Our university group studies how people use artificial hands steered by their arm muscles.
We need a motor-driven prosthetic hand for adults, to be worn daily in a field study and repaired in our own laboratory.

1. Volume: 20 hands a year, in small batches.
2. Grip: 45 N between thumb and fingertips, on thin things and on things as wide as an egg.
3. Any one fingertip takes 45 N from outside, and carries 1 kg.
4. Fingers go from open to fist in half a second. A full grip, thumb included, takes 2 seconds at most.
5. It holds a hen's egg (57 x 44 mm) unbroken, notices contact below 4 N, and notices slipping. The grip settles on uneven things.
6. The grip stays when the power fails, and the other hand can then free it.
7. A knock on outstretched fingers breaks nothing.
8. The other hand turns the wrist through at least 300 degrees. It stays where it is put.
9. Size: 185 mm from wrist face to fingertip, and 85 mm across the palm with all drives. Below the wrist face, 105 mm long and 70 mm in diameter. The lower end is laminated into the wearer's socket and must resist pull and twist.
10. Mass: 700 g at most, without battery, shell and glove.
11. Supply: 7.2 V, 1 Ah. Battery and two muscle electrodes sit in the socket and share one round 12 mm, seven-pin plug. A charge lasts 12 hours.
12. It works under our own shell and glove, indoors and out. Sweat gets in.
13. No wire may join the wearer to the fitting computer.
14. This is a premium product: function and repair come before price, but there is no budget for tooling.
15. The maker is a precision instrument shop with CNC machines, grinding, sheet metal work and 3D printing. Its suppliers cast, mould, cut gears, heat-treat, plate, anodise and assemble circuit boards.

The designer's answer:

**1. The thumb squeezes, the fingers hold**

The brief wants fast fingers and 45 N. A 17 mm coreless motor suits the palm: 5.7 mN m, 10,200 rpm unloaded.

- The fingers get 498:1. That gives 123 degrees/s free and, after losses (0.66), about 1.85 N m at the knuckle.
- A closed pinch of 45 N asks an estimated 5.2 N m there, because the finger joints curl as the knuckle turns. The finger motor alone would pinch with 45 x 1.85 / 5.2 = 16 N.
- Gearing it for the full pinch takes 1,400:1. The 51 degree stroke then lasts 1.2 s, against the half second allowed.

So the fingers close fast and are braked, and a second motor drives the thumb against them at 887:1. The thumb's load lies about 58 mm from its axis: at most 45 N x 58 mm = 2.6 N m, or about 3 N m with friction. The drive is rated at 5.7 mN m x 887 x 0.625, or about 3.15 N m.

**2. Two fingers that settle on uneven things**

Two driven fingers are enough, since the thumb's drive sets the pinch. Both start from one forked block, 43 mm from knuckle to middle joint. The middle phalanx is 25 mm long.

Cords could curl them, but a cord only pulls, so the motor would also fight return springs. Flat links push and pull. A pull link bends each middle joint, and a crossed link bends the tip.

Fixed pull links would let one finger touch and leave the other in the air. They hang on a balance bar that rocks 3 degrees each way: 13.25 mm x sin 3° = 0.7 mm at each link, or about 5 degrees and more at a middle joint.

The block, phalanges and fingertips are 7075 aluminium, anodised. Pins and bushes are bonded into them, because pressed pins would keep the thin walls under tension, and they would crack in sweat.

**3. Folding the drives into the palm**

The palm has a 22 mm gap between its plates. A motor body (28 mm) in line with the thumb's gearhead (16.7 mm) is 44.7 mm long before any gear. Laid along the forearm, each drive would need a bevel stage.

I put motor and gearhead side by side and join them by a 2 mm pitch belt outside the near plate. Even 16 mN m of braking loads the belt with only 2.5 N, so 3 mm of width should do; its maker's limit is to be confirmed. Each motor sits in an eccentric ring of 0.4 mm throw, which tensions the belt.

Spur gears follow. At the knuckle, 5.2 N m on a 9.1 mm pitch radius is 571 N. Two sectors, 4 and 8 mm wide, share it on either side of the block's lug. The loaded gears are case-hardened 16MnCr5. Each gearhead is rated at 0.3 N m and sees about 0.25 in a pinch. A push on the fingertips can bring the fingers' one to 0.41, where a slip clutch lets go; its peak rating is 0.45.

**4. Holding, slipping, letting go**

A worm would hold without power, but the other hand could not push the fingers open. A brake at the knuckle would have to hold 8.8 N m, my estimate for 45 N on one fingertip with the hand round an egg.

- **Finger brake:** on the motor shaft the same load is 8.8 / 498 x 0.66 = 12 mN m, and about 13 when the slip clutch lets go. A sprung rubber pad on an 18 mm wheel gives 0.6 x 3 N x 9 mm = 16 mN m. A small solenoid lifts it. So can the wearer, on the lever's tail.
- **Thumb brake:** a bought spring-applied brake of 4 mN m, where the pinch asks 3 / 887 x 0.625 = 2.1.
- **Clutch:** a knock must not have to spin up the finger motor. The 48-tooth wheel is therefore gripped between two friction linings, set to slip at 1.65 N m. That is 1.65 x 29/14 x 26/10 = 8.9 N m at the knuckle, a little more with gear friction. The position sensor sits on the fingers' side and keeps its zero.

The clutch wheel finds no room between the plates, so it runs in a case behind the far one. That case also carries the brake's spring and solenoid.

**5. A thumb that crosses the palm**

The thumb's stem stands 26.5 mm from the palm's middle, the far finger only 13.25 mm. A straight thumb in one plane would pass beside the finger. This one is bent, and its stem also swings on a cross pin, steered by a slot canted 15 degrees. The slot's ends are the thumb's stops.

Its 8 mm shaft runs in a 10 mm long bush that reaches through the acetal plate into an aluminium thumb plate.

**6. Touch and slip**

Each of the three tips has a platform hinged at its heel. It presses a force-sensitive resistor through a rubber puck. A plugged rubber tube runs round the platform, and a microphone listens in it for slip.

**7. Frame, wrist and forearm**

The plates are 6 mm acetal. In aluminium, their roughly 30 cm³ would add about 40 g, half of the mass still in hand. Composite bushes carry the slow shafts.

At the wrist, a threaded ring squeezes a rubber washer, and a pin in a groove limits the turn to 330 degrees. The two 50 mm circuit boards sit below the wrist, where their mass is easier to carry. The housing's lower end has two grooves against pull and six flutes against twist. The fitting computer talks by infrared.

Finger and thumb cables pass through the 13 mm wrist bore. The near finger's cable first crosses the palm inside the hollow knuckle axle, clear of the gears.

**Making 20 a year**

- No moulds or dies: every shape comes from bar, plate, sheet or wire.
- Plates: all bearing seats milled from the inner face in one set-up, so that the shafts line up.
- Finger pieces and thumb: milled. Inside corners get a cutter radius.
- Shafts, pulleys and wrist pieces: turned. Gears: wire-eroded (check 1).
- Links: cut from sheet, with the eyes reamed in a jig.
- Bought: motors, gearheads, belts, bearings, potentiometers, solenoid, thumb brake, sensors, connectors.

**Assembly and service**

1. Fit bushes, thumb plate, wrist base, spacer and countershaft to the far plate.
2. Bond both sectors to the finger block while they mesh with their pinion, so that they share its load. Set the block in with the balance bar.
3. Add the other shafts and close with the near plate, which carries the gearheads.
4. Fit and set the clutch, then motors, potentiometers, pulleys, belts and brakes.
5. Pin on the fingers, fit the thumb, and lead the cables through the wrist.
6. Close the wrist, plug in the boards, and put the housing on last.

Belts and pulleys stay reachable from outside.

**Check against the brief**

1. 20 a year: met without moulds or dies. The gears' 25 degree pressure angle and the toothed bore of one wheel would need special cutters. As there is no budget for tooling, the gear supplier wire-erodes these teeth instead, before any case-hardening. Each shaft is thinner than the roots of its pinion, so the wire runs clear of it. That takes longer per piece and is still to be quoted, and the rougher flanks have to be tested.
2. 45 N pinch: reached by calculation when closed, but with only 5% in hand at the thumb and an estimated friction, so to be tested. **Missed at egg width:** there I limit it to about 29 N, to keep the knuckle at 5.2 N m. Before release, the fingers need a gearhead of the same ratio rated for at least 0.25 x 45/29 = 0.39 N m, and their spur gears must be worked out again for 5.2 x 45/29 = 8.1 N m at the knuckle; both may cost mass and palm width.
3. 45 N on one fingertip: held by calculation when the fingers are well curled. **Missed near the open end:** there the linkage raises the load to about 10 N m, and the clutch slips from about 40 N. Round an egg there is hardly any margin, and with 45 N on each tip at once it slips there too. Before release, the clutch must be set above 1.65 x 10/8.9 = 1.85 N m, so the new gearhead's peak rating must exceed 1.85 x 12/48 = 0.46 N m, and spur gears, links and balance bar must be worked out for the 10 N m. The clutch's springs allow at most 2 x 0.3 x 420 N x 8 mm = 2.0 N m, and the finger brake has 16 mN m for the 13 x 1.85/1.65 = 14.6 that can then reach it. Both have only about a tenth in hand, on assumed friction, so both are to be tested. 1 kg is 9.8 N: met. None of the changes named in checks 2 and 3 is in the model yet: it still has the 0.3 N m finger gearhead, the spur gears for 5.2 N m and the clutch set to 1.65 N m.
4. Speed: fingers 51/123 = 0.41 s at free speed, before start-up and friction. Thumb 69/40 = 1.7 s at its loaded speed, if it moves at the same time. Both are to be tested, with the glove on.
5. Egg, light touch, slip and settling on uneven things: to be tested. The force reading varies with where the pad is touched, so its limits must be set for the worst place.
6. Power failure: both brakes are sprung on. The pad's friction and the release by hand are to be tested.
7. Knocks: the fingers have the clutch, but 3.5 degrees past straight their middle joints meet a stop, and a harder knock bypasses it. The thumb has only its slipping brake, so a knock still meets its motor's inertia. Both loads must be worked out, then tested.
8. Wrist: 330 degrees, met. Its friction is set by the ring; whether it stays put under load is to be tested.
9. Size: at most 166 mm long (limit 185), 72 mm across the palm (85); below the wrist 91 mm long (105) and about 60 mm over screw heads (70). Met. The hold of grooves and flutes in the laminated socket is to be tested.
10. Mass: 560 g is the design figure. The pieces add up to about 625 g, without cables and the boards' components. These must be added up against the 75 g left; to be weighed.
11. 12 hours: 12 x 25 mA = 0.3 Ah, which leaves 0.7 Ah, or 2,500 A s. Holding both brakes off for a full stroke and back takes 2 x (0.41 s x 0.6 A + 1.7 s x 0.14 A) = 1 A s before the motors draw anything, so fewer than 2,500 full grips. Not shown: the motors' share must be measured, and the buyer asked for the grips per day. A seven-pin socket in the housing's floor takes the plug.
12. Sweat: bonded joints and anodising; to be tested. The steel gears, shafts and pins would rust, and the boards are uncoated: both need protection that isn't in the model yet. Nothing is sealed, so the glove must keep dirt out. The plates have holes for the shell; its fit and an opening for the brake lever have to be worked out, and outdoor temperatures agreed.
13. No wire to the computer: met.
14. Price: not costed. Repair: the finger pins can be driven out; to be tried.

Two places need a look at each service. The pinch leans the overhung thumb shaft in its bush, so its gear bears at one end. The finger cables bend tightly over the end joints. Before release, that tooth load must be worked out, and the cables flex-tested or given wider bends.

design.py (build123d, millimetres) builds the pieces and their assembly, and ends with product, the parts list, where each made piece names the folder of its shop programs. Its other words: bodies: what moves as one, the first standing still; joins: how the copies of a body hold; joints: a tree, each at 0 in the pose drawn; stops: copies that meet at the end of a range; loops: pins that close a linkage; couples: gears, screws, belts and cables; followers: pushed along until they touch; springs: their two ends; cables: drawn only; order: each copy with the way it comes from, and how far; show: about six seconds of the product at work; stands: false if it is held, hung or bolted down; mounted: what a wall, door or bench holds; pushed: stays until it is moved on; yearly: how many are made in a year; spec: the ratings, loads, sizes and flows of such a product; drives: what moves each axis; tools: tool points with their payload. Part 1 of 4:

FILE: design.py
"""Two-motor myoelectric hand: two curling fingers on a balance bar, a geared thumb and a friction wrist."""
import math

from build123d import *


# Pieces of the palm and the fingers are drawn in side view: X toward the palm side (or along the
# finger), Y up from the wrist disc (or toward the finger's back), Z across the hand toward the belts.


def polar(origin, radius, degrees):
    return (origin[0] + radius * math.cos(math.radians(degrees)), origin[1] + radius * math.sin(math.radians(degrees)))


def bearing(a, b):
    """The direction from a to b, in degrees."""
    return math.degrees(math.atan2(b[1] - a[1], b[0] - a[0]))


def apex(a, from_a, b, from_b):
    """The point at these distances from a and b that lies to the left of the line from a to b."""
    span = math.dist(a, b)
    return polar(a, from_a, bearing(a, b) + math.degrees(math.acos((from_a**2 + span**2 - from_b**2) / (2 * from_a * span))))


def carried(origin, turn, point):
    """Where a point of a piece lies, if the piece stands at origin and is turned."""
    return polar(origin, math.hypot(*point), turn + bearing((0, 0), point))


def ring_of(radius, count, first=0, origin=(0, 0)):
    return [polar(origin, radius, first + k * 360 / count) for k in range(count)]


# ---- Fits
PRESS = 0.03  # interference between made pieces, on the shaft
GEAR_PRESS = 0.02  # the same on the ground seats of the wheels
RUN = 0.04  # play of a journal, off the shaft
PIN_RUN = 0.03  # a hole that turns on a stock dowel is reamed so much over
PIN_GRIP = 0.02  # and one that grips a stock dowel or bearing so much under
BOND = 0.03  # play of a seat for retaining compound: nothing is pressed into the thin 7075 walls, which would crack in sweat
LEAD = 0.3  # lead-in of seats and shaft ends
TOOL_R = 1.6  # inside corners of milled pieces
CLEAR = {1.6: 1.8, 2: 2.4, 2.5: 2.9, 3: 3.4}  # clearance holes
CORE = {1.6: 1.25, 2: 1.6, 2.5: 2.05, 3: 2.5}  # tap drills
PITCH = {1.6: 0.35, 2: 0.4, 2.5: 0.45, 3: 0.5, 4: 0.7}

# ---- Gears: module, teeth, profile shift. Tooth counts
BACKLASH, PRESSURE_ANGLE = 0.05, 25
DRIVE_PINION = (0.5, 12, 0.15)
COUNTER_WHEEL = (0.5, 48, -0.15)
COUNTER_PINION = (0.5, 14, 0.15)
FINGER_WHEEL = (0.5, 29, -0.15)
FINGER_PINION = (0.7, 10, 0.15)
KNUCKLE_GEAR = (0.7, 26, -0.15)
POT_PINION = (0.5, 20, 0.15)
POT_WHEEL = (0.5, 38, -0.15)
THUMB_WHEEL = (0.5, 36, -0.15)
THUMB_PINION = DRIVE_PINION
THUMB_GEAR = (0.5, 52, -0.15)
GEARHEAD_RATIOS = (21, 62)  # with belts and spur gears 498:1 to the knuckle and 887:1 to the thumb
# Newtons between the tips: 5.2 N m at the knuckle and 0.25 at its gearhead; 3 N m at the thumb, with the friction of its slot and bush, and 0.26 at its gearhead.
# The flanks then bear 1440 MPa at the pitch line and 1620 at worst, which case-hardened 16MnCr5 does ten million times
PINCH = 45


def centres(a, b):
    return a[0] * (a[1] + b[1]) / 2


def tip_d(gear):
    return gear[0] * (gear[1] + 2 + 2 * gear[2])


# ---- Belts, 2 mm pitch with round teeth (GT2)
BELT_PITCH, BELT_W, BELT_BACK, BELT_LAND = 2, 3, 0.376, 0.254
BELT_TOOTH = [(0.2, 0.7), (0.46, 0.47), (0.62, 0)]
BELT_Z = 27.3
MOTOR_TEETH, OPEN_TEETH = 20, 22
LONG_CENTRES, SHORT_CENTRES = 38, 24
GROOVE_W, GROOVE_DEPTH = 1.3, 0.8

# ---- Shaft centres on the plates
FINGER_MOTOR, THUMB_MOTOR = (-9.2, 17.1), (12, 18)
BELT_LINES = (100.5, 113.5)
FINGER_HEAD = polar(FINGER_MOTOR, LONG_CENTRES, BELT_LINES[0])
THUMB_HEAD = polar(THUMB_MOTOR, SHORT_CENTRES, BELT_LINES[1])
KNUCKLE = (-11, 73.5)
FINGER_SHAFT = polar(KNUCKLE, centres(FINGER_PINION, KNUCKLE_GEAR), -66)
COUNTERSHAFT = apex(FINGER_SHAFT, centres(COUNTER_PINION, FINGER_WHEEL), FINGER_HEAD, centres(DRIVE_PINION, COUNTER_WHEEL))
FINGER_POT = polar(COUNTERSHAFT, centres(POT_PINION, POT_WHEEL), -139)
THUMB_POT = polar(THUMB_HEAD, centres(DRIVE_PINION, THUMB_WHEEL), 0)
THUMB_AXIS = polar(THUMB_POT, centres(THUMB_PINION, THUMB_GEAR), 25.5)
ANCHOR = polar(KNUCKLE, 9, 135)  # axis of the balance bar

# ---- Side plates
INNER, PLATE_T = 11, 6
OUTER = INNER + PLATE_T
PLATE_EDGE = 0.8
PLATE_BACK = [(-0.2, 82.6, 10.5), (-21.6, 83.2, 3), (-27, 38, 120), (-17.5, 0)]  # x, y, corner radius
NEAR_OUTLINE = [(17.2, 0), (25, 21, 60), (24.9, 45.2, 9), (-0.2, 64, 9), *PLATE_BACK]
FAR_OUTLINE = [(17.2, 0), (36.4, 35, 25), (37.4, 55, 10), (-0.2, 62.7, 5), *PLATE_BACK]
BASE_SCREWS = [(-10, 4.5), (10, 4.5)]
SPACER_AT, BRACKET_SCREW, BRACKET_DOWEL = (7.5, 53.2), (-20.5, 64.2), (-19.6, 72.4)
FRAME_SCREWS = [*BASE_SCREWS, BRACKET_SCREW, SPACER_AT]
SUNK_D, SUNK_DEPTH = 6, 3.1  # the spacer's far screw lies under the counter wheel
SHELL_HOLES, BACK_SHELL_HOLE, SHELL_HOLE_D = [(20, 27.3), (15, 4.7)], (-19, 30), 3.2  # for the cosmetic shell
SLOW_SHAFTS = [FINGER_SHAFT, COUNTERSHAFT, FINGER_POT, THUMB_POT]
# Lined bushes: bore, outside, length. They are sized to press their acetal seats with 15 MPa at most
SHAFT_BUSH, KNUCKLE_BUSH, LONG_BUSH, COUNTER_BUSH = (4, 5.5, 4), (6, 8, 5), (6, 8, PLATE_T), (5, 7, 5)
JOURNAL, KNUCKLE_D = SHAFT_BUSH[0], KNUCKLE_BUSH[0]
# Places, their bush, and the hole behind it
NEAR_SEATS = [(SLOW_SHAFTS[1:], SHAFT_BUSH, 5), ([KNUCKLE], KNUCKLE_BUSH, 6.2), ([FINGER_SHAFT], COUNTER_BUSH, 5.5)]
FAR_SEATS = [(SLOW_SHAFTS[2:], SHAFT_BUSH, 5), ([KNUCKLE], LONG_BUSH, 6.2), (SLOW_SHAFTS[:2], COUNTER_BUSH, 5.5)]
WINDOWS, WINDOW_D, WINDOW_DEPTH = SLOW_SHAFTS[:2], 6, 1.5  # the open mouths of the near plate
BAR_HOLE_D = 3.5  # the balance bar's end pins swing free in these holes
LINK_RECESS = [(-26, 75.8), (-16.1, 75.8, 3.3), (-13.9, 78.4, 4), (-2, 82), (-2, 88), (-26, 88)]  # what the pull link sweeps
LINK_RECESS_DEPTH = 3.5
DOWEL_D, DOWEL_L, DOWEL_DEPTH = 3, 10, 5
WIRE_HOLE, WIRE_HOLE_D = (0.8, 29.6), 10  # far plate
SPACER_D = 6

# ---- Motors and gearheads
MOTOR_D, MOTOR_PILOT_D, MOTOR_THREAD, MOTOR_THREAD_PITCH = 17, 12, 10, 0.5  # nose
MOTOR_HOLE_D, MOTOR_REAR = 18, -27  # the far plate leaves the motor free to follow its ring; end of the rear shaft
SHAFT_D, SHAFT_FLAT, REAR_SHAFT_D, REAR_FLAT = 3, 1.2, 2, 0.8
RING_D, RING_T, RING_SEAT_D, RING_SUNK = 17, 3, 17.4, 1
RING_BORE, RING_BORE_DEPTH, RING_SLOT_W, RING_SLOT_DEPTH, RING_SLOT_TURN = 13.4, 1, 0.9, 0.9, 55
# Each slotted ring is an eccentric, drawn at mid-travel: 60 degrees either way move its motor 0.35 along the belt. It is turned until 1 N bows a span by 1,
# a grub screw through the plate's edge locks it, and the motor is screwed home in it
RING_THROW, RING_SPIGOT_D = 0.4, 14.5
RINGS = [polar(at, RING_THROW, line - 90) for at, line in zip((FINGER_MOTOR, THUMB_MOTOR), BELT_LINES)]
LOCK_Z, LOCK_WAYS, LOCK_L = 13.6, (200, -55), 5
HEAD_D, HEAD_ENDS, HEAD_PILOT_D, HEAD_SCREW_R = 16, (-1.2, -5.7), 8, 6.25  # two stages for the fingers and three for the thumb
HEAD_TURNS = (10, 90)
HEAD_SCREWS = [p for at, turn in zip((FINGER_HEAD, THUMB_HEAD), HEAD_TURNS) for p in ring_of(HEAD_SCREW_R, 2, turn, at)]
HEX_AF, COUNTER_HEX_AF, OUTPUT_HOLE_D = 3, 4, 5  # the output of the fingers' gearhead passes through the far plate
BALL_OD, BALL_W, BALL_RELIEF, BALL_GRIP = 7, 3, 5.5, 0.01  # bearing 683, and its seat in metal (N7)

# ---- Pulleys
PULLEY_HUB_Z, SET_SCREW_Z, TEETH_Z = 19.5, 22.5, 26.8
FLANGE_D, MOTOR_TEETH_END, MOTOR_FLANGE_END, MOTOR_BOSS_END, MOTOR_BOSS_D, SPIGOT_D = 14.5, 31.3, 32.3, 33, 8, 7
MOTOR_NOSE_D, MOTOR_NOSE_H, COLLAR_D = 5.8, 0.3, 12.5
OPEN_HUB_D, OPEN_FLANGE_D, OPEN_FLANGE_Z, OPEN_END, OPEN_RECESS_D, OPEN_RECESS_Z = 9, 17, 25.3, 32.5, 7, 29.5


def pulley_d(count):
    return count * BELT_PITCH / math.pi - 2 * BELT_LAND


# ---- Gear levels across the palm
FRONT_GEAR, BACK_GEAR, OUTSIDE_GEAR, SHAFT_END = (-5.6, -1.6), (-10.8, -6.5), (-21.6, -17.3), 10.9
PINION_L = BACK_GEAR[1] - BACK_GEAR[0]
PINION_ENDS = (OUTSIDE_GEAR[0], BACK_GEAR[0])  # on the fingers' gearhead, and on the thumb's
BEARING_FACES = (OUTSIDE_GEAR[0] - 0.2, -INNER)  # in the gear case, and in the far plate
LUG_Z = (-6.9, 2.9)  # the finger block's lug, between its two sectors
KNUCKLE_GEAR_Z, WIDE_GEAR_Z = (-SHAFT_END, LUG_Z[0]), (LUG_Z[1], SHAFT_END)
FINGER_WHEEL_Z, POT_GEAR, THUMB_GEAR_Z = (LUG_Z[0] + 0.2, HEAD_ENDS[0] - 0.2), (-SHAFT_END, -7.9), (-6.2, -1.7)
SPLINE_BORE, POT_PINION_SEAT, THUMB_SEAT, SHAFT_BODY, COUNTER_BODY = 6.5, 5.5, 4.5, 4.8, 4.5

# ---- Slip clutch in the counter wheel
# Three pairs of disc springs squeeze the wheel's web between two linings with up to 420 N (0.3 on steel); the nut is set on a torque gauge to slip at 1.65 N m.
# That is 8.9 to 9.8 N m at the knuckle and 0.41 at the gearhead. Motor and brake lie behind the clutch, and the potentiometer ahead of it, so that it keeps its zero
CLUTCH_D, CLUTCH_ROOM_D, CLUTCH_BORE, CLUTCH_PLATE_T, CLUTCH_BOSS, LINING_T = 18, 19, 8, 1.1, 0.9, 0.5
LINING_BORE, LINING_D = 14, 18.5  # a narrow ring at the plates' rim, so that it grips there however they dish
CLUTCH_RECESS = CLUTCH_PLATE_T + LINING_T
DISC_SPRING_D, DISC_SPRING_T, DISC_SPRING_CONE, DISC_SPRING_PAIRS = (4.2, 8), 0.4, 0.05, 3  # DIN 2093 A 8, drawn as squeezed from a cone of 0.2
DISC_PAIR_H = 2 * DISC_SPRING_T + DISC_SPRING_CONE
CLUTCH_THREAD, CLUTCH_NUT_AF, CLUTCH_NUT_T, CLUTCH_NUT_Z = 4, 7, 2, OUTSIDE_GEAR[0] - DISC_SPRING_PAIRS * DISC_PAIR_H
COUNTER_HEX_END, COUNTER_THREAD_Z = OUTSIDE_GEAR[0] + 0.1, (-26.5, -22.8)

# ---- Potentiometers
POT_TURNS = (-80, 0)
POT_BODY, POT_H, POT_EAR_R, POT_EAR_T, POT_ROTOR_D = (-6, 9.5, 14), 4.5, 8.5, 1.5, 7
POT_TAGS, POT_TAG_Z, POT_TAG_END = (-3.3, 0, 3.3), 2.4, 14.5
POT_SCREWS = [p for at, turn in zip((FINGER_POT, THUMB_POT), POT_TURNS) for p in ring_of(POT_EAR_R, 2, turn + 90, at)]
POT_NUT_Z, POT_SHAFT_END = OUTER + POT_H, 24.6

# ---- Fingers: lengths, and the angles in which they hold the egg
FIRST_L, MIDDLE_L = 43, 25
KNUCKLE_POSE, BAR_POSE = 13.3, 0.7
PULL_L, CURL_L = 42.3, 26.6
KNUCKLE_RANGE = (7, 58)  # from the forearm's axis: fingers straight, to middle joints at 90 degrees and tips at the palm
FINGER_Z, FINGER_W, SLOT_W, TONGUE_W, LINK_SLOT, LINK_T = 13.25, 13.5, 8.3, 8, 2.2, 1.9
BLOCK_HALF = FINGER_Z + FINGER_W / 2
PIN_D, JOINT_BUSH_D, JOINT_BUSH_L = 2, 4, 2.55
PIN_SEAT, PIN_BED = PIN_D - PIN_GRIP, PIN_D + BOND
FINGER_EDGE = 0.7
BLOCK_PALM, BLOCK_BACK, BLOCK_BASE, SLOT_START, GAP_START = -6.7, 5.5, 11.2, 23.5, 21.3
BLOCK_OUTLINE = [(-4, -3.4, 3.6), (14, BLOCK_PALM, 3), (40, BLOCK_PALM, 2), (46.8, -1.6, 3), (45.4, BLOCK_BACK, 2.5), (15.3, BLOCK_BACK, 4), (10.2, 3.1, 5), (4, 3.1, 5), (-4, 5.1, 3.6)]
BLOCK_NOTCH = [(-6, -9), (15.6, -9), (BLOCK_BASE, -2.7), (BLOCK_BASE, 8), (-6, 8)]
LUG_FILLET, LUG_WAY_W = 2.5, 8
CHEEK_ROOM, CHEEK_ROOM_Z = [(-8, 1.3), (9.9, 1.3, 3.2), (9.9, 9), (-8, 9)], -3  # what the bracket's cheek sweeps behind the lug
GEAR_DOWEL, GEAR_DOWEL_D, GEAR_DOWEL_L = polar((0, 0), 5.5, -22), 3, 20  # through lug and both sectors
PAD_HOLES, PAD_HOLE_DEPTH = [(20, -6), (20, 6)], 4  # for a palm pad
LINK_GROOVE_W, LINK_GROOVE_FLOOR = 3.4, -1.4
AXLE_BORE = 4  # lined with a silicone sleeve, in which the near finger's cable crosses the palm
CURL_ANCHOR = (FIRST_L, 3.7)
CURL_PIN, CURL_LOBE_R = polar((0, 0), 4, -65), 2.1  # the link keeps an arm of 3.6 or more
PULL_PIN = polar((0, 0), 5.5, -54)
END_FACE, END_STOP = 4.8, 16  # so far beyond the end joint the tip's shoulders meet the middle phalanx, when it has opened to this angle
MIDDLE_OUTLINE = [(3, -8.3), (27, -4.8, 2), (MIDDLE_L + END_FACE, -0.8, 3), (MIDDLE_L + END_FACE, 4.4, 1), (3, 4.9)]
MIDDLE_STEP = [(-6, -11), (9.2, -11), (7.1, -2.8, 3.5), (4.4, 7), (-6, 7)]
BACK_STOP, TONGUE_TOP = 3.5, 2.4  # so many degrees past straight a lip of the tongue meets the curl link's anchor pin
STOPPED_PIN = polar((0, 0), CURL_ANCHOR[1], 90 - BACK_STOP)
TONGUE_LIP = STOPPED_PIN[0] + TOOL_R - math.sqrt((TOOL_R - PIN_D / 2)**2 - (TONGUE_TOP + TOOL_R - STOPPED_PIN[1])**2)
MIDDLE_TONGUE = [(-2.5, TONGUE_TOP, 2.1), (-2.5, -1.5, 2.3), (1.2, -7.9, 3), (9, -7.45), (9, 4.78), (TONGUE_LIP, 4.93), (TONGUE_LIP, TONGUE_TOP, TOOL_R)]
CHANNEL_START, WEB_FACE, WEB_END = 10.5, 3.6, 20.5
LIGHT_HOLE_AT, LIGHT_HOLE_D = (14.3, -2.7), 4.5
TIP_STEP, TIP_ROUND, TIP_FACET, TIP_TONGUE_R = 5.3, 1.5, 2.4, 4.3
SHOULDER = carried((0, 0), END_STOP, (END_FACE, 0))
TIP_SHOULDERS = [(-6, -9), (TIP_STEP, -9), (*polar(SHOULDER, (TIP_STEP - SHOULDER[0]) / math.sin(math.radians(END_STOP)), END_STOP - 90), 3.2), polar(SHOULDER, 8, END_STOP + 90), (-6, 9)]
TIP_OUTLINE = [(2, -5.3), (21.6, -4.7, 5), (22.2, 3.4, 3), (2, 5.07)]
TIP_FACETED = [*TIP_OUTLINE[:2], polar(TIP_OUTLINE[1], 18, bearing(*TIP_OUTLINE[1:3])), (2, 13)]  # the facet runs along the palm side and round the end
TIP_PIVOT, TIP_SLOPE, TIP_POCKET_END, TIP_SLOT_END = (8.3, -2.5), 8, -3, 6.4  # the platform's pivot lies under the clip
KEEPER_AT, KEEPER_PLAY = 7, 0.3  # so far ahead of the pivot a pin in a wide hole keeps the platform in
TIP_KEEPER = polar(TIP_PIVOT, KEEPER_AT, 0)
TIP_WIRE_AT, TIP_WIRE_D = (11.5, 2.2), 2
WIRE_SLEEVE_BORE, WIRE_SLEEVE_L = 1.4, 5
PULL_EYES, PULL_W, CURL_EYE, CURL_W, CURL_BOW = (6.2, 4.6), 3, 4.2, 2.6, (8, 0.45)
BLOCK_TURN = 90 - KNUCKLE_POSE
MIDDLE_JOINT = polar(KNUCKLE, FIRST_L, BLOCK_TURN)

# ---- Balance bar
BAR_TURN, BAR_D, BAR_T, BAR_NECK, BAR_PIN_D, BAR_END, BAR_PIVOT_D = -20, 6, 4, 3.2, 1.5, 16.8, 3
EYE_D, BARREL_D, BARREL_R, BARREL_END = 3.5, 3.46, 10, FINGER_Z + 1  # crowned ends fill the eyes of the pull links, and can rock in them
TAPER_Z = (2.5, INNER + 0.2)
BAR_GAP, NECK_GAP, BAR_SWING = BAR_T / 2 + 0.05, BAR_T / 2, 3
LEDGE_Z, WELL = 9.5, 4  # the bar rocks in a well of the bracket, and stops on the ledges at its ends
LEDGE = (BAR_D + (BAR_NECK - BAR_D) * (LEDGE_Z - TAPER_Z[0]) / (TAPER_Z[1] - TAPER_Z[0])) / 2 + LEDGE_Z * math.tan(math.radians(BAR_SWING)) - 0.02
CHEEK_FRONT, CHEEK_HALF, CHEEK_TOP, BAR_PIVOT_L = 4.8, LUG_Z[1] - 0.2, 3, 10  # a cheek behind the knuckle's lug holds the pivot's other end


def by_bar(along, up, *radius):
    """A corner of the bracket, from the bar's middle: along its pivot, and above it."""
    return (*carried(ANCHOR, BAR_TURN, (along, up)), *radius)


BRACKET_OUTLINE = [(-24, 60.8, 0.5), (-21.4, 61, 2), (-17.6, 63.2, 1.5), (-17.6, 65.4, 1.5), (-20.3, 68.6, 1.7), by_bar(CHEEK_FRONT, -5.5, 2),
                   by_bar(CHEEK_FRONT, CHEEK_TOP, 1), by_bar(NECK_GAP, CHEEK_TOP), by_bar(NECK_GAP, -LEDGE, TOOL_R), by_bar(-NECK_GAP, -LEDGE, TOOL_R),
                   by_bar(-NECK_GAP, CHEEK_TOP, 0.5), (-22.2, 83.4, 1.5), (-23.6, 76, 10)]
BESIDE_CHEEK = [by_bar(3.9, -12.2), by_bar(0.1, 4), by_bar(11, 4), by_bar(11, -12.2)]
TAP_DEPTH = 8

# ---- Tip sensors
PLATFORM_W, PLATFORM_UNDER = 7.7, 1.8
FSR_D, FSR_T, PUCK_D, PUCK_T = 5, 0.35, 3, 0.5  # a rubber puck presses the middle of the force resistor
SENSOR_FLOOR = PLATFORM_UNDER + PUCK_T + FSR_T
TUBE_D, TUBE_BORE, TUBE_GROOVE = 2.5, 1.5, 2.7
MIC_D, MIC_L, SPOUT_D, MIC_WIRE_D, PLUG_L = 2.6, 2.2, 1, 1.5, 2
# Each platform is hinged at its heel, so that its whole face presses the force resistor.
# Heel, degrees that it can lift, its keeper pin (or else a foot under the heel), centre of the nose, its radius, slope of the underside,
# fall of the shoulders (so that round things meet the tube first), start of the tube, its end round the nose, microphone, force resistor
FINGER_PAD = dict(heel=-1.7, lift=math.degrees(KEEPER_PLAY / KEEPER_AT), keeper=KEEPER_AT, nose=(9.5, -0.4), radius=5.5, slope=TIP_SLOPE, crown=45, start=0.3, wrap=-18, mic=3.6, fsr=9.5)
THUMB_PAD = dict(heel=-2.8, lift=3, keeper=None, nose=(19.5, -0.1), radius=5, slope=0, crown=30, start=-2.5, wrap=-5, mic=12.5, fsr=18)
GUARD_T, GUARD_W, GUARD_START, GUARD_FLAT, GUARD_R, GUARD_BEND = 0.3, TONGUE_W, 11, 8, 38, 19
CLIP_T, CLIP_W, CLIP_H, CLIP_ANGLE, CLIP_TOP_R, CLIP_FOOT_R = 0.3, 3.8, 3.1, 70, 1.2, 0.4
LONG_CLIP, SHORT_CLIP, CLIP_Y, TIP_CLIP_Y = 12, 8, -0.6, 0.1
BLOCK_CLIPS, MIDDLE_CLIP, TIP_CLIP = (16.8, 36.8), 19, 7.4
CABLE_D = 3

# ---- Thumb
THUMB_POSE, THUMB_RANGE = 43, (-42, 27)  # the stem's direction, and its stops; closing is positive
THUMB_SHAFT_D, THUMB_BUSH_D, THUMB_BUSH_L = 8, 10, 10
THUMB_BOSS_D, THUMB_HUB_D, CROSS_PIN_Z, CROSS_PIN_TURN, CROSS_PIN_D = 13, 12, -8.5, -77, 2.5
THUMB_TEETH = (121, 218)  # the sector, from the stem
THUMB_PLATE_T, THUMB_PLATE_OUTLINE = 2, [(17, 35.6, 8), (35.2, 35.6, 3), (36.9, 43, 10), (37.2, 55, 10), (12.6, 60.1, 3), (12.6, 50, 4)]
THUMB_PLATE_SCREWS = [(21.5, 55.2), (14.8, 55.6), (33.4, 38.4)]
BOSS_END, FORK_Z, SWING_Z, FORK_END = -21, -22.1, -26.5, -31
FORK_D, FORK_SLOT, SWING_PIN_D = 13, 5, 3
# The stem's tail is captive in a canted slot of the thumb plate's guide wall. The slot swings the thumb inward as it closes, and its ends are the thumb's stops
GUIDE_R, GUIDE_END, GUIDE_CANT, GUIDE_POST, GUIDE_SLOT_W = (7.2, 11), -32.6, 15, 5, 4.96
GUIDE_SLOT_L, GUIDE_SLOT_FLOOR, GUIDE_OVERRUN, TAIL_D, TAIL_L = 6.6, 5.4, 0.4, 4.9, 11.3
STEM_D, STEM_FLAT_END, STEM_FLARE, STEM_COLLAR_D, STEM_END, STEM_SPIGOT_D, STEM_SPIGOT_L, STEM_BORE = 7, 8, 13.5, 12, 18, 7, 7, 3.2
STEM_WIRE_AT, STEM_WIRE_D, STEM_SPOT_D = 15.4, 3.1, 3.6  # the cable's hole starts on a spot face in the cone, level with the shank
# The thumb bends across the palm until its nose closes on the far finger's, tube on tube: roll of its bend about the stem, the bend, and the pad's pivot in that plane
THUMB_ROLL, THUMB_BEND, THUMB_PIVOT = 34, 33, (38.5, 6.4)
PAD_TWIST = -15  # about the thumb's last length, so that the pad faces the fingers
# Round sections of the thumb about the pad's pivot: x, y, z, direction, diameter
THUMB_BASE = carried((0, 0), -THUMB_BEND, (STEM_END - THUMB_PIVOT[0], -THUMB_PIVOT[1]))
THUMB_ROWS = [(*THUMB_BASE, 0, -THUMB_BEND, 12.7), (-14.9, 2.3, 0, -27, 13), (-8.6, -0.2, 0, -14, 13.3), (-1.8, -0.9, 0, -2, 12.6), (5.5, -0.6, 0, 3, 11.9),
              (12.2, -0.2, 0, 3, 11.4), (17.7, -0.1, 0, 1, 10.7), (21.6, -0.3, 0, 0, 9.2), (24, -0.7, 0, 0, 6.4)]
THUMB_FLAT, THUMB_HEEL, THUMB_SEAT_L = 3, -4, STEM_SPIGOT_L + 0.5
THUMB_SINK = (3.2, 6.4)  # the countersink of the pivot's hole: diameter, and height above the middle
THUMB_WIRE_D, THUMB_SLEEVE_AT = TIP_WIRE_D, 11
THUMB_GROOVE, THUMB_GROOVE_DEPTH = (-3.2, 17.3, 2.2), 1.2  # start, length, width: for the sensors' leads

# ---- Finger brake, behind the far plate
# The lever's pivot lies on the pad's tangent, so the pad neither digs in nor lifts. The spring presses it with 3 N: 16 mN m on the wheel (rubber on aluminium, 0.6),
# where 45 N on a fingertip ask 12.6 as drawn. The solenoid, which gives 2.3 N at this stroke, lifts the pad by 0.44 with 1.6 N; a finger on the lever's tail needs 3.5 N.
BRAKE_D, BRAKE_Z, BRAKE_HUB_D, BRAKE_HUB_END, BRAKE_SCREW_Z = 18, (-30.1, -26.3), 7, -19.6, -21.4
BRAKE_ARM, BRAKE_WAY = 13.5, 136
BRAKE_PIVOT = polar(FINGER_MOTOR, BRAKE_ARM, BRAKE_WAY)
LEVER_Z, LEVER_TOP, LEVER_LIFT = (-30.7, -25.7), 32, 2.5
LEVER_EYE, LEVER_EYE_D, LEVER_EYE_SLOT = (BRAKE_PIVOT[0] + 19, 29.2), 1.6, 0.6
POST_D, POST_FOOT_D, POST_END, POST_WASHER_T, POST_PILOT_L = 5, 6.5, LEVER_Z[0] - 0.1, 0.5, 1.3
PAD_T, PAD_L, PAD_W, PAD_TURN = 1.5, 6, 3.5, BRAKE_WAY - math.degrees(math.acos(BRAKE_D / 2 / BRAKE_ARM))
PAD_BACK = polar(FINGER_MOTOR, BRAKE_D / 2 + PAD_T, PAD_TURN)
LEVER_OUTLINE = [(-22.8, LEVER_TOP, 5), (-22.8, 17.5, 1.2), (-20, 17.5, 1.2), (-20, 20, 3), (*polar(PAD_BACK, 3.9, PAD_TURN + 90), TOOL_R),
                 (*polar(PAD_BACK, -11.2, PAD_TURN + 90), 1.5), (2.4, LEVER_TOP, 2.5)]
# Open-frame solenoid, with the plunger on X above its base
SOLENOID_L, SOLENOID_W, SOLENOID_H, SOLENOID_T, SOLENOID_AXIS, SOLENOID_HOLES = 20, 12, 11, 1, 6.3, (-5, 5)
PLUNGER_D, PLUNGER_ENDS, PLUNGER_EYE, PLUNGER_PIN_D, PLUNGER_PIN_L = 4, (-15, -4, 17.8), 15.6, 1.5, 8
PLUNGER_STROKE = (LEVER_EYE[0] - BRAKE_PIVOT[0]) * math.sin(math.radians(LEVER_LIFT))
SOLENOID_AT = (LEVER_EYE[0] - SOLENOID_AXIS, LEVER_EYE[1] + PLUNGER_EYE + PLUNGER_STROKE, LEVER_Z[0] - 0.2 - PLUNGER_D / 2)
# The mount is also the case of the fingers' first gears, and its wall holds solenoid and spring. The lever has no stop but the plunger's own seat:
# once the belt is tight, the solenoid is slid in its slots until it closes on a 0.45 feeler under the pad. That takes up pad, glue line, post and eccentric
MOUNT_FACE, SOLENOID_SLIDE = LEVER_TOP + 1.6, 1.5
MOUNT_OUTLINE = [(-24.8, MOUNT_FACE, 1), (-2, MOUNT_FACE, 4), (12.3, 43, 10), (12.3, 61.3, 3), (-10.5, 66.2, 6), (-24.8, 54.5, 3)]
MOUNT_LID, MOUNT_BOSS, MOUNT_END, MOUNT_WALL, MOUNT_WALL_END = -23, -25.6, -35.6, 5, 54.6
MOUNT_BACK = SOLENOID_AT[0] - MOUNT_WALL
MOUNT_FOOT = [(-30, 25), (MOUNT_BACK, 25), (MOUNT_BACK, 49.2, 3.3), (-30, 49.2)]
MOUNT_SCREWS, MOUNT_DOWELS, MOUNT_DOWEL_DEPTH = [(-21.6, 36.6), (-17, 46.3)], [(-3.8, 36.3), (-13.7, 60.6)], 4
GEAR_ROOM, GEAR_MOUTH_W, GEAR_MOUTH_WAY, NUT_ROOM_D = 0.35, 14, 78, 9  # round the teeth; the case is open where it ends with the plate's edge
# A groove under the case holds the near finger's cable to the plate, walled off from the gears: centre, radius, from, to; width and depth
CABLE_WAY, CABLE_WAY_W = ((3, 53), 25.4, 160, 240), 3.2
SPRING_X, SPRING_D, SPRING_POCKETS = SOLENOID_AT[0] - MOUNT_WALL / 2, 3, (2, 7)

# ---- Thumb brake, on the back of its motor
# The pinch asks 2.1 mN m of it. Forced harder than 4 mN m it slips, at 0.39 N m on the gearhead
THUMB_BRAKE_D, THUMB_BRAKE_L, THUMB_BRAKE_SCREWS, THUMB_BRAKE_SUNK = 12, 9, ring_of(4.8, 2, 90), 1.2
THUMB_BRAKE_DISC, THUMB_BRAKE_DISC_D = (-20.5, -18), 7.4

# ---- Wrist and forearm, on the forearm's axis, down from the top of the wrist disc
DISC_D, DISC_T, TENON_L, TENON_H, WRIST_BORE = 43, 2.5, 34, 8, 13
WRIST_THREAD, WRIST_THREAD_END, WRIST_JOURNAL = 30, -8.3, 24
KNURL_Z, WASHER_T, WASHER_D = (-7.6, -3.6), 1, (31, 39)
KNURL_LOCK_TURN, KNURL_LOCK_L = 120, 6  # a brass-tipped grub screw keeps the ring's setting
KNURL, KNURL_FLANK = (0.3, 145, 0), 25  # a straight cut knurl: module, grooves, shift; flank angle
CUP_TOP, CUP_FLANGE_D, CUP_D, CUP_END = KNURL_Z[0] - WASHER_T, 42, 40, -15.5
WRIST_BUSH_D = 26  # greased bronze between journal and cup
RETAINER_D, RETAINER_T, RETAINER_SCREWS = 36, 3.2, ring_of(9.25, 3, 90)
LINER_BORE, LINER_L = 12, 22  # a soft sleeve, drawn as squeezed in, keeps the cables off the bore's edge
STOP_R, STOP_PIN_D, STOP_W, STOP_DEPTH, WRIST_RANGE = 15.5, 2.5, 2.6, 2.2, 165
ADAPTOR_D, ADAPTOR_TOP, ADAPTOR_FLARE, ADAPTOR_SHOULDER, ADAPTOR_END = 50, -10, -38, -44, -52  # lower end
ADAPTOR_END_BORE = 36  # leaves a face for the boards' inserts
KEYHOLE_TURN, KEYHOLE_W, KEYHOLE_D, KEYHOLE_Z = -57, 6.5, 13, -28
BRASS_TURNS, BRASS_Z, BRASS_SEAT, BRASS_L = [KEYHOLE_TURN + 45 + 90 * k for k in range(4)], -13, 2, 10  # their tips pin the cup
# Slide switch, 138 degrees round from the keyhole; a boot covers its lugs and stays 13 from the axis, clear of the twisting harness
SWITCH_TURN, SWITCH_Z, SWITCH_FACE, SWITCH_SCREWS = 165, -29.5, 23.8, (-10, 10)
SWITCH_PLATE, SWITCH_BODY, SWITCH_FLAT, SWITCH_WINDOW = (24, 7, 0.5), (12.7, 6.6, 6.4), (27, 8), (15, 7)
HOUSING_D, HOUSING_BORE, HOUSING_FLOOR, WRIST_Z = 55, 51.5, (7, 10), 91
SOCKET_AT, SOCKET_HOLE = (0, -12), 12.2  # GX12 socket in the sunk floor, facing into the wearer's socket: flange inside, nut outside
HOUSING_TURNS, HOUSING_SCREW_Z, HOUSING_WASHER_T = (3, 123, 243), -48.5, 0.5
SOUND_TURNS, SOUND_Z, SOUND_D = (21, 31, 41, 51, 61), -57, CLEAR[2.5]  # beside the buzzer
LIGHT_TURNS, LIGHT_Z = (2, -13), -53.7  # the infrared link to the fitting computer looks through these holes
# The housing's thick end is the lamination ring: the wearer's socket is tied into its grooves against a pull, and keys into its flutes against a turn
RING_END, RING_ROOM_D, GROOVE_D, GROOVES, FLUTE_D, FLUTES = 15, 47, 52, [(3, 6), (9, 12)], 8, 6
FLUTE_PLACES = ring_of((GROOVE_D + FLUTE_D) / 2 + 0.2, FLUTES, 30)
# The boards hang under the adaptor with their sockets downward, and all leads come through their middles
BOARD_D, BOARD_T, BOARD_HOLES, BOARD_WIRE_D, STANDOFF_L, INSERT_D, INSERT_L = 50, 1, ring_of(21.5, 3, 90), 11, 12, 3, 3
# Keyed upright sockets on the boards (x, y, turn)
CONTROL_SOCKETS = {"near": (0, -8.6, 0), "far": (0, 8.6, 180), "thumb": (8.6, 0, 90), "pots": (-8.6, 0, 270), "electrodes": (0, 14.8, 180), "link": (10.4, -13.6, 90)}
DRIVE_SOCKETS = {"battery": (0, 12.5, 0), "finger": (-14, -1, 90), "thumb": (14, -1, 270), "link": (0, -20.3, 0), "finger brake": (-9.8, 8.2, 0), "thumb brake": (9.8, 8.2, 0)}
SIGNAL_SOCKET, POWER_SOCKET = (1, 4.3, 6.3), (2.5, 7, 9.8)  # JST SH and JST XH: pitch, height, and height with the plug

# ---- Tape and egg
TAPE_T, TAPE_W, TAPE_AT, TAPE_TURN = 0.2, 10, (35.4, 33.6), -22
TAPE_TAIL = 2.5  # behind the plate it is cut narrow to pass the thumb plate
TAPE_PATH = [(-13.5, -INNER), (0, -INNER), (0.5, -11.8), (0.5, -OUTER), (-1, -20.1), (-6.4, -20.1), (-8.2, -OUTER), (-10.4, -OUTER)]
TAPE_OUTWARD = [(0, 1), (0.5, 1), (1, 0.3), (1, -0.2), (0.6, -1), (-0.6, -1), (-0.6, -1), (0, -1)]
EGG_L, EGG_D, EGG_BELLY = 57, 44, 26
EGG_AT, EGG_WAY = (44.8, 3.2, 121.4), (0.56, 0.09, -0.83)
EGG_OUT = [0.83, 0, 0.56]

UP, DOWN = (Align.CENTER, Align.CENTER, Align.MIN), (Align.CENTER, Align.CENTER, Align.MAX)


# ---------------------------------------------------------------- Sketches and features


def outline(corners, z=0, plane=Plane.XY):
    """A polygon; a third number rounds its corner."""
    points = [c[:2] for c in corners]
    if sum(a[0] * b[1] - a[1] * b[0] for a, b in zip(points, points[1:] + points[:1])) < 0:
        points.reverse()
    with BuildSketch(plane.offset(z)) as sketch:
        Polygon(*points, align=None)
        for corner in corners:
            if len(corner) > 2:
                fillet(sketch.vertices().sort_by_distance((*corner[:2], 0))[0], corner[2])
    return sketch.sketch


def stepped(steps, inside=False):
    """Radius and height along a row of (diameter, from, to), with the edges broken."""
    points, way = [], 1 if inside else -1
    for k, (d, z0, z1) in enumerate(steps):
        for z, other, inward in ((z0, k - 1, 1), (z1, k + 1, -1)):
            rise = way * (steps[other][0] - d) / 2 if 0 <= other < len(steps) else 2 * LEAD
            edge = min(LEAD, rise / 2, (z1 - z0) / 3)
            points += [(d / 2 + way * edge, z), (d / 2, z + inward * edge)][::inward] if edge > 0.1 else [(d / 2, z)]
    return points


def half_section(outside, inside=None):
    """What is revolved about Z: both contours run upward."""
    inside = inside or [(0, outside[0][1]), (0, outside[-1][1])]
    return outline(outside + inside[::-1], plane=Plane.XZ)


def teeth(gear, z):
    """An involute spur gear with a tooth on +X."""
    module, count, shift = gear
    pitch, angle = module * count / 2, math.radians(PRESSURE_ANGLE)
    base, tip, root = pitch * math.cos(angle), tip_d(gear) / 2, pitch - module * (1.25 - shift)
    half = (math.pi / 2 + 2 * shift * math.tan(angle) - BACKLASH / module) / count + math.tan(angle) - angle

    def flank(radius, turn, way):
        roll = math.acos(min(base / radius, 1))
        return polar((0, 0), radius, turn + way * math.degrees(half - math.tan(roll) + roll))

    foot = max(base, root)
    with BuildSketch(Plane.XY.offset(z)) as sketch:
        with BuildLine():
            for k in range(count):
                turn = k * 360 / count
                for way in (-1, 1):
                    ThreePointArc(*[flank(r, turn, way) for r in (foot, (foot + tip) / 2, tip)])
                    if foot > root:
                        Line(flank(root, turn, way), flank(foot, turn, way))
                Line(flank(tip, turn, -1), flank(tip, turn, 1))
                Line(flank(root, turn, 1), flank(root, turn + 360 / count, -1))
        make_face()
    return sketch.sketch


def holes(points, z, d, depth, lead=0, upward=False):
    """Holes from the face at z, with a lead-in if they are seats."""
    with Locations(*[Plane((*p, z), z_dir=(0, 0, 1 if upward else -1)) for p in points]):
        Cylinder(d / 2, depth, align=UP, mode=Mode.SUBTRACT)
        if lead:
            Cone(d / 2 + lead, d / 2, lead, align=UP, mode=Mode.SUBTRACT)


def cross_hole(start, way, d, depth):
    with Locations(Plane(start, z_dir=way)):
        Cylinder(d / 2, depth, align=UP, mode=Mode.SUBTRACT)


def radial(turn, radius, z, origin=(0, 0)):
    """Start and direction of a hole that points at an upright axis."""
    return (*polar(origin, radius, turn), z), (*polar((0, 0), -1, turn), 0)


def cut_box(x0, x1, y0, y1, z0, z1):
    with Locations((x0, y0, z0)):
        Box(x1 - x0, y1 - y0, z1 - z0, align=Align.MIN, mode=Mode.SUBTRACT)


def hexagon(across, z, depth, mode=Mode.SUBTRACT):
    with BuildSketch(Plane.XY.offset(z)) as sketch:
        RegularPolygon(across / 2, 6, major_radius=False)
    extrude(sketch.sketch, amount=-depth, mode=mode)


def rims(part, *ends):
    """The outer edges of the lowest (0) or highest (-1) face."""
    return [e for end in ends for e in part.faces().filter_by(Plane.XY).sort_by(Axis.Z)[end].outer_wire().edges()]


def tapped_across(points, half, depth=TAP_DEPTH):
    """M3 from both plates."""
    holes(points, half, CORE[3], 2 * half)
    holes(points, half, 3, depth)
    holes(points, -half, 3, depth, upward=True)


# ---------------------------------------------------------------- Frame


def plate_holes(way, seats):
    """What both plates share; way is 1 for the near plate and -1 for the far one."""
    inner, outward = way * INNER, way > 0
    holes(FRAME_SCREWS, inner, CLEAR[3], PLATE_T, upward=outward)
    holes(SHELL_HOLES, inner, SHELL_HOLE_D, PLATE_T, upward=outward)
    for places, (_, d, length), behind in seats:
        holes(places, inner, behind, PLATE_T, upward=outward)
        holes(places, inner, d, length, LEAD, outward)
    holes([BRACKET_DOWEL], inner, DOWEL_D, DOWEL_DEPTH + 0.3, upward=outward)
    holes([ANCHOR], inner, BAR_HOLE_D, PLATE_T, upward=outward)
    extrude(outline(LINK_RECESS, inner), amount=way * LINK_RECESS_DEPTH, mode=Mode.SUBTRACT)


LOCKS = [radial(way, 18, LOCK_Z, at) for at, way in zip(RINGS, LOCK_WAYS)]


def make_near_plate():
    with BuildPart() as plate:
        extrude(outline(NEAR_OUTLINE, INNER), amount=PLATE_T)
        chamfer(rims(plate, -1), PLATE_EDGE)
        plate_holes(1, NEAR_SEATS)
        holes([BACK_SHELL_HOLE], OUTER, SHELL_HOLE_D, PLATE_T)
        holes(WINDOWS, OUTER, WINDOW_D, WINDOW_DEPTH)
        holes(RINGS, OUTER, RING_SPIGOT_D, PLATE_T)
        holes(RINGS, OUTER, RING_SEAT_D, RING_SUNK)
        holes([FINGER_HEAD, THUMB_HEAD], INNER, HEAD_PILOT_D, PLATE_T, LEAD, True)
        holes(HEAD_SCREWS, OUTER, CLEAR[2], PLATE_T)
        holes(POT_SCREWS, OUTER, 1.6, PLATE_T)
        for start, way in LOCKS:
            cross_hole(start, way, 2.5, 14)
    return plate.part


def make_far_plate():
    with BuildPart() as plate:
        extrude(outline(FAR_OUTLINE, -OUTER), amount=PLATE_T)
        chamfer(rims(plate, 0), PLATE_EDGE)
        plate_holes(-1, FAR_SEATS)
        holes(RINGS, -INNER, MOTOR_HOLE_D, PLATE_T, LEAD)
        holes([FINGER_HEAD], -INNER, OUTPUT_HOLE_D, PLATE_T)
        holes([THUMB_HEAD], -INNER, BALL_RELIEF, PLATE_T)
        holes([THUMB_HEAD], -INNER, BALL_OD - PIN_GRIP, BALL_W, LEAD)
        holes([SPACER_AT], -OUTER, SUNK_D, SUNK_DEPTH, upward=True)
        holes(MOUNT_DOWELS, -OUTER, PIN_D, PLATE_T, upward=True)
        holes([THUMB_AXIS], -INNER, THUMB_BUSH_D, PLATE_T)
        holes([*THUMB_PLATE_SCREWS, *MOUNT_SCREWS], -INNER, 2.5, PLATE_T)
        holes([BRAKE_PIVOT], -INNER, 3, PLATE_T)
        holes([BRAKE_PIVOT], -OUTER, POST_D, POST_PILOT_L + 0.2, upward=True)
        holes([WIRE_HOLE], -INNER, WIRE_HOLE_D, PLATE_T)
    return plate.part


SPACER = stepped([(SPACER_D, -INNER, INNER)])


def make_spacer():
    with BuildPart() as spacer:
        revolve(half_section(SPACER), Axis.Z)
        tapped_across([(0, 0)], INNER)
    return spacer.part


BAR_PIVOT = radial(BAR_TURN + 180, 6, 0, ANCHOR)


def make_balance_bracket():
    with BuildPart() as bracket:
        extrude(outline(BRACKET_OUTLINE), amount=INNER, both=True)
        cross_hole(*BAR_PIVOT, BAR_PIVOT_D + BOND, BAR_PIVOT_L + 2)
        for way in (1, -1):
            extrude(outline(BESIDE_CHEEK, way * CHEEK_HALF), amount=way * INNER, mode=Mode.SUBTRACT)
        with BuildSketch(Plane((*by_bar(0, -WELL), 0), x_dir=(0, 0, 1), z_dir=(*polar((0, 0), 1, BAR_TURN + 90), 0))):
            RectangleRounded(2 * LEDGE_Z, 2 * BAR_GAP, TOOL_R)
        extrude(amount=2 * WELL, mode=Mode.SUBTRACT)
        tapped_across([BRACKET_SCREW], INNER)
        holes([BRACKET_DOWEL], INNER, DOWEL_D + BOND, 2 * INNER)
    return bracket.part


TAIL_WAYS = [THUMB_POSE + 180 + stop for stop in THUMB_RANGE]
# The slot is two straight cuts in the canted plane, each along the tail as it stands a little past one end of its range: its turn in that plane, and the way to the middle
GUIDE_CUTS = [(180 + math.degrees(math.atan(math.tan(math.radians(stop - way * GUIDE_OVERRUN)) / math.cos(math.radians(GUIDE_CANT)))), way) for stop, way in zip(THUMB_RANGE, (1, -1))]
GUIDE = Pos(*THUMB_AXIS, SWING_Z) * Rot(0, 0, THUMB_POSE) * Rot(GUIDE_CANT, 0, 0)


def make_thumb_plate():
    face = -OUTER - THUMB_PLATE_T
    with BuildPart() as plate:
        extrude(outline(THUMB_PLATE_OUTLINE, -OUTER), amount=-THUMB_PLATE_T)
        with BuildSketch(Plane.XY.offset(face)):
            with Locations(THUMB_AXIS):
                Circle(GUIDE_R[1])
                Circle(GUIDE_R[0], mode=Mode.SUBTRACT)
            posts = [polar(THUMB_AXIS, GUIDE_POST, turn - way * 90) for turn, (_, way) in zip(TAIL_WAYS, GUIDE_CUTS)]
            add(outline([posts[0], polar(posts[0], 20, TAIL_WAYS[0]), polar(posts[1], 20, TAIL_WAYS[1]), posts[1]]), mode=Mode.INTERSECT)
        extrude(amount=GUIDE_END - face)
        for turn, way in GUIDE_CUTS:
            with BuildSketch(Plane(GUIDE * Rot(0, 0, turn) * Plane.YZ.offset(GUIDE_SLOT_FLOOR).location)):
                with Locations((way * GUIDE_SLOT_L / 2, 0)):
                    SlotCenterToCenter(GUIDE_SLOT_L, GUIDE_SLOT_W)
            extrude(amount=GUIDE_R[1], mode=Mode.SUBTRACT)
        with Locations((*THUMB_AXIS, -OUTER)):
            Cylinder(GUIDE_R[0], -BOSS_END - OUTER, align=DOWN)
        holes([THUMB_AXIS], BOSS_END, THUMB_BUSH_D, PLATE_T, upward=True)
        holes(THUMB_PLATE_SCREWS, -OUTER, CLEAR[2.5], THUMB_PLATE_T)
    return plate.part


# ---------------------------------------------------------------- Wrist and forearm

WRIST_BASE = stepped([(WRIST_JOURNAL - RUN, CUP_END, WRIST_THREAD_END), (WRIST_THREAD, WRIST_THREAD_END, -DISC_T - 2),
                      (WRIST_THREAD - 1.6, -DISC_T - 2, -DISC_T), (DISC_D, -DISC_T, TENON_H)])
WRIST_BASE_BORE = stepped([(WRIST_BORE, CUP_END, TENON_H)], True)
TENON_HOLES = [radial(turn, INNER, z, (x, 0)) for x, z in BASE_SCREWS for turn in (90, -90)]

def make_wrist_base():
    with BuildPart() as base:
        revolve(half_section(WRIST_BASE, WRIST_BASE_BORE), Axis.Z)
        with BuildSketch():
            Circle(DISC_D)
            Rectangle(TENON_L, 2 * INNER, mode=Mode.SUBTRACT)
        extrude(amount=TENON_H, mode=Mode.SUBTRACT)
        for start, way in TENON_HOLES:
            cross_hole(start, way, 3, TAP_DEPTH)
            cross_hole(start, way, CORE[3], INNER)
        holes(RETAINER_SCREWS, CUP_END, 2.5, 6, upward=True)
        holes(RETAINER_SCREWS, CUP_END, CORE[2.5], 7.5, upward=True)
    return base.part


KNURLED_RING = stepped([(tip_d(KNURL), *KNURL_Z)])
KNURLED_RING_BORE = [(WRIST_THREAD / 2, z) for z in KNURL_Z]
KNURL_LOCK = radial(KNURL_LOCK_TURN, tip_d(KNURL) / 2, sum(KNURL_Z) / 2)


def make_knurled_ring():
    with BuildPart() as ring:
        revolve(half_section(KNURLED_RING, KNURLED_RING_BORE), Axis.Z)
        module, count, _ = KNURL
        deep, lean = 1.25 * module, 1.25 * module * math.tan(math.radians(KNURL_FLANK))
        with BuildSketch(Plane.XY.offset(KNURL_Z[0])):
            with PolarLocations(module * count / 2, count, 180 / count):
                Polygon(*[(x * deep, y * (math.pi * module / 4 + x * lean)) for x, y in ((-1, -1), (1, -1), (1, 1), (-1, 1))], align=None)
        extrude(amount=KNURL_Z[1] - KNURL_Z[0], mode=Mode.SUBTRACT)
        cross_hole(*KNURL_LOCK, 2.5, KNURL_LOCK_L + 3)
    return ring.part


def make_friction_washer():
    with BuildPart() as washer:
        with BuildSketch():
            Circle(WASHER_D[1] / 2)
            Circle(WASHER_D[0] / 2, mode=Mode.SUBTRACT)
        extrude(amount=WASHER_T)
    return washer.part


WRIST_CUP = stepped([(CUP_D - RUN, CUP_END, ADAPTOR_TOP), (CUP_FLANGE_D, ADAPTOR_TOP, CUP_TOP)])
WRIST_CUP_BORE = stepped([(WRIST_BUSH_D, CUP_END, CUP_TOP)], True)


def make_wrist_cup():
    with BuildPart() as cup:
        revolve(half_section(WRIST_CUP, WRIST_CUP_BORE), Axis.Z)
        with BuildSketch(Plane.XY.offset(CUP_END)):
            SlotArc(Edge.make_circle(STOP_R, start_angle=-WRIST_RANGE, end_angle=WRIST_RANGE), STOP_W)
        extrude(amount=STOP_DEPTH, mode=Mode.SUBTRACT)
        for turn in BRASS_TURNS:
            cross_hole(*radial(turn, CUP_D / 2, BRASS_Z), 3.1, BRASS_SEAT)
    return cup.part


WRIST_BUSH = stepped([(WRIST_BUSH_D - 2 * BOND, CUP_END, CUP_TOP)])
WRIST_BUSH_BORE = stepped([(WRIST_JOURNAL, CUP_END, CUP_TOP)], True)


def make_wrist_bush():
    with BuildPart() as bush:
        revolve(half_section(WRIST_BUSH, WRIST_BUSH_BORE), Axis.Z)
    return bush.part


RETAINER = stepped([(RETAINER_D, CUP_END - RETAINER_T, CUP_END)])
RETAINER_BORE = stepped([(WRIST_BORE, CUP_END - RETAINER_T, CUP_END)], True)


def make_wrist_retainer():
    with BuildPart() as retainer:
        revolve(half_section(RETAINER, RETAINER_BORE), Axis.Z)
        holes(RETAINER_SCREWS, CUP_END, CLEAR[2.5], RETAINER_T)
        holes([(STOP_R, 0)], CUP_END, STOP_PIN_D - PIN_GRIP, RETAINER_T)
    return retainer.part


ADAPTOR = [*stepped([(HOUSING_BORE - 0.1, ADAPTOR_END, ADAPTOR_SHOULDER)])[:2], (HOUSING_BORE / 2 - 0.05, ADAPTOR_SHOULDER), (HOUSING_D / 2, ADAPTOR_SHOULDER),
           (HOUSING_D / 2, ADAPTOR_SHOULDER + 1), (ADAPTOR_D / 2, ADAPTOR_FLARE), *stepped([(ADAPTOR_D, ADAPTOR_FLARE, ADAPTOR_TOP)])[2:]]
ADAPTOR_BORE = stepped([(ADAPTOR_END_BORE, ADAPTOR_END, ADAPTOR_SHOULDER), (CUP_D, ADAPTOR_SHOULDER, ADAPTOR_TOP)], True)
SWITCH_SEAT = Plane((*polar((0, 0), SWITCH_FACE, SWITCH_TURN), SWITCH_Z), x_dir=(0, 0, 1), z_dir=(*polar((0, 0), 1, SWITCH_TURN), 0))
SWITCH_HOLES = [radial(SWITCH_TURN, SWITCH_FACE, SWITCH_Z + along) for along in SWITCH_SCREWS]


def make_forearm_adaptor():
    with BuildPart() as adaptor:
        revolve(half_section(ADAPTOR, ADAPTOR_BORE), Axis.Z)
        way = polar((0, 0), 1, KEYHOLE_TURN)
        with BuildSketch(Plane((0, 0, KEYHOLE_Z), x_dir=(0, 0, 1), z_dir=(*way, 0))):
            Circle(KEYHOLE_D / 2)
            Rectangle(-KEYHOLE_Z, KEYHOLE_W, align=(Align.MIN, Align.CENTER))
        extrude(amount=ADAPTOR_D, mode=Mode.SUBTRACT)
        for turn in BRASS_TURNS:
            cross_hole(*radial(turn, ADAPTOR_D / 2, BRASS_Z), 3, 7)
        for turn in HOUSING_TURNS:
            cross_hole(*radial(turn, HOUSING_D / 2, HOUSING_SCREW_Z), 2.5, 11)
        holes(BOARD_HOLES, ADAPTOR_END, INSERT_D, INSERT_L + 1, upward=True)
        for sizes, depth in ((SWITCH_FLAT, 5), (SWITCH_WINDOW, -6)):
            with BuildSketch(SWITCH_SEAT):
                RectangleRounded(*sizes, TOOL_R)
            extrude(amount=depth, mode=Mode.SUBTRACT)
        for start, way in SWITCH_HOLES:
            cross_hole(start, way, 2, 5)
    return adaptor.part


HOUSING_H = WRIST_Z + ADAPTOR_SHOULDER
HOUSING = stepped([(HOUSING_D, 0, HOUSING_H)])
HOUSING_RECESS = [*stepped([(RING_ROOM_D, 0, HOUSING_FLOOR[0])], True)[:2], (RING_ROOM_D / 2, HOUSING_FLOOR[0])]
HOUSING_ROOM = [(RING_ROOM_D / 2, HOUSING_FLOOR[1]), *stepped([(RING_ROOM_D, HOUSING_FLOOR[1], RING_END), (HOUSING_BORE, RING_END, HOUSING_H)], True)[2:]]
HOUSING_HOLES = [*[radial(turn, HOUSING_D / 2, WRIST_Z + SOUND_Z) for turn in SOUND_TURNS], *[radial(turn, HOUSING_D / 2, WRIST_Z + LIGHT_Z) for turn in LIGHT_TURNS]]


def make_controller_housing():
    with BuildPart() as housing:
        revolve(half_section(HOUSING, [*HOUSING_RECESS, *[(0, z) for z in HOUSING_FLOOR], *HOUSING_ROOM]), Axis.Z)
        holes([SOCKET_AT], HOUSING_FLOOR[1], SOCKET_HOLE, HOUSING_FLOOR[1])
        for z0, z1 in GROOVES:
            revolve(half_section([(HOUSING_D, z0), (HOUSING_D, z1)], [(GROOVE_D / 2, z0), (GROOVE_D / 2, z1)]), Axis.Z, mode=Mode.SUBTRACT)
        holes(FLUTE_PLACES, 0, FLUTE_D, GROOVES[-1][0], upward=True)
        for turn in HOUSING_TURNS:
            cross_hole(*radial(turn, HOUSING_D / 2, WRIST_Z + HOUSING_SCREW_Z), CLEAR[2.5], 4)
        for start, way in HOUSING_HOLES:
            cross_hole(start, way, SOUND_D, 4)
    return housing.part


def make_drive_board():
    with BuildPart() as board:
        Cylinder(BOARD_D / 2, BOARD_T, align=UP)
        holes(BOARD_HOLES, BOARD_T, 2.2, BOARD_T)
        holes([(0, 0)], BOARD_T, BOARD_WIRE_D, BOARD_T)
    return board.part


def make_control_board():
    return make_drive_board()


# ---------------------------------------------------------------- Belt drives

RING_Z = OUTER - RING_SUNK
SLOTTED_RING = stepped([(RING_SPIGOT_D - RUN, INNER + 0.3, RING_Z), (RING_D, RING_Z, RING_Z + RING_T)])


def make_slotted_ring():
    """The motor's axis lies on +X."""
    with BuildPart() as ring:
        revolve(half_section(SLOTTED_RING), Axis.Z)
        holes([(0, 0)], RING_Z + RING_T, RING_BORE, RING_BORE_DEPTH)
        holes([(RING_THROW, 0)], RING_Z + RING_T, MOTOR_THREAD, RING_T)
        holes([(RING_THROW, 0)], RING_Z, MOTOR_PILOT_D + RUN, PLATE_T)
        with Locations((0, 0, RING_Z + RING_T)):
            for turn in (RING_SLOT_TURN, RING_SLOT_TURN + 90):
                Box(RING_D + 2, RING_SLOT_W, RING_SLOT_DEPTH, rotation=(0, 0, turn), align=DOWN, mode=Mode.SUBTRACT)
    return ring.part


def belt_grooves(count, z0, z1):
    with BuildSketch(Plane.XY.offset(z0)) as grooves:
        with PolarLocations(pulley_d(count) / 2 - GROOVE_DEPTH + 1.5, count):
            SlotOverall(3, GROOVE_W)
    extrude(grooves.sketch, amount=z1 - z0, mode=Mode.SUBTRACT)


MOTOR_PULLEY = stepped([(SPIGOT_D + PRESS, PULLEY_HUB_Z, TEETH_Z), (pulley_d(MOTOR_TEETH), TEETH_Z, MOTOR_TEETH_END),
                        (FLANGE_D, MOTOR_TEETH_END, MOTOR_FLANGE_END), (MOTOR_BOSS_D, MOTOR_FLANGE_END, MOTOR_BOSS_END - MOTOR_NOSE_H), (MOTOR_NOSE_D, MOTOR_BOSS_END - MOTOR_NOSE_H, MOTOR_BOSS_END)])
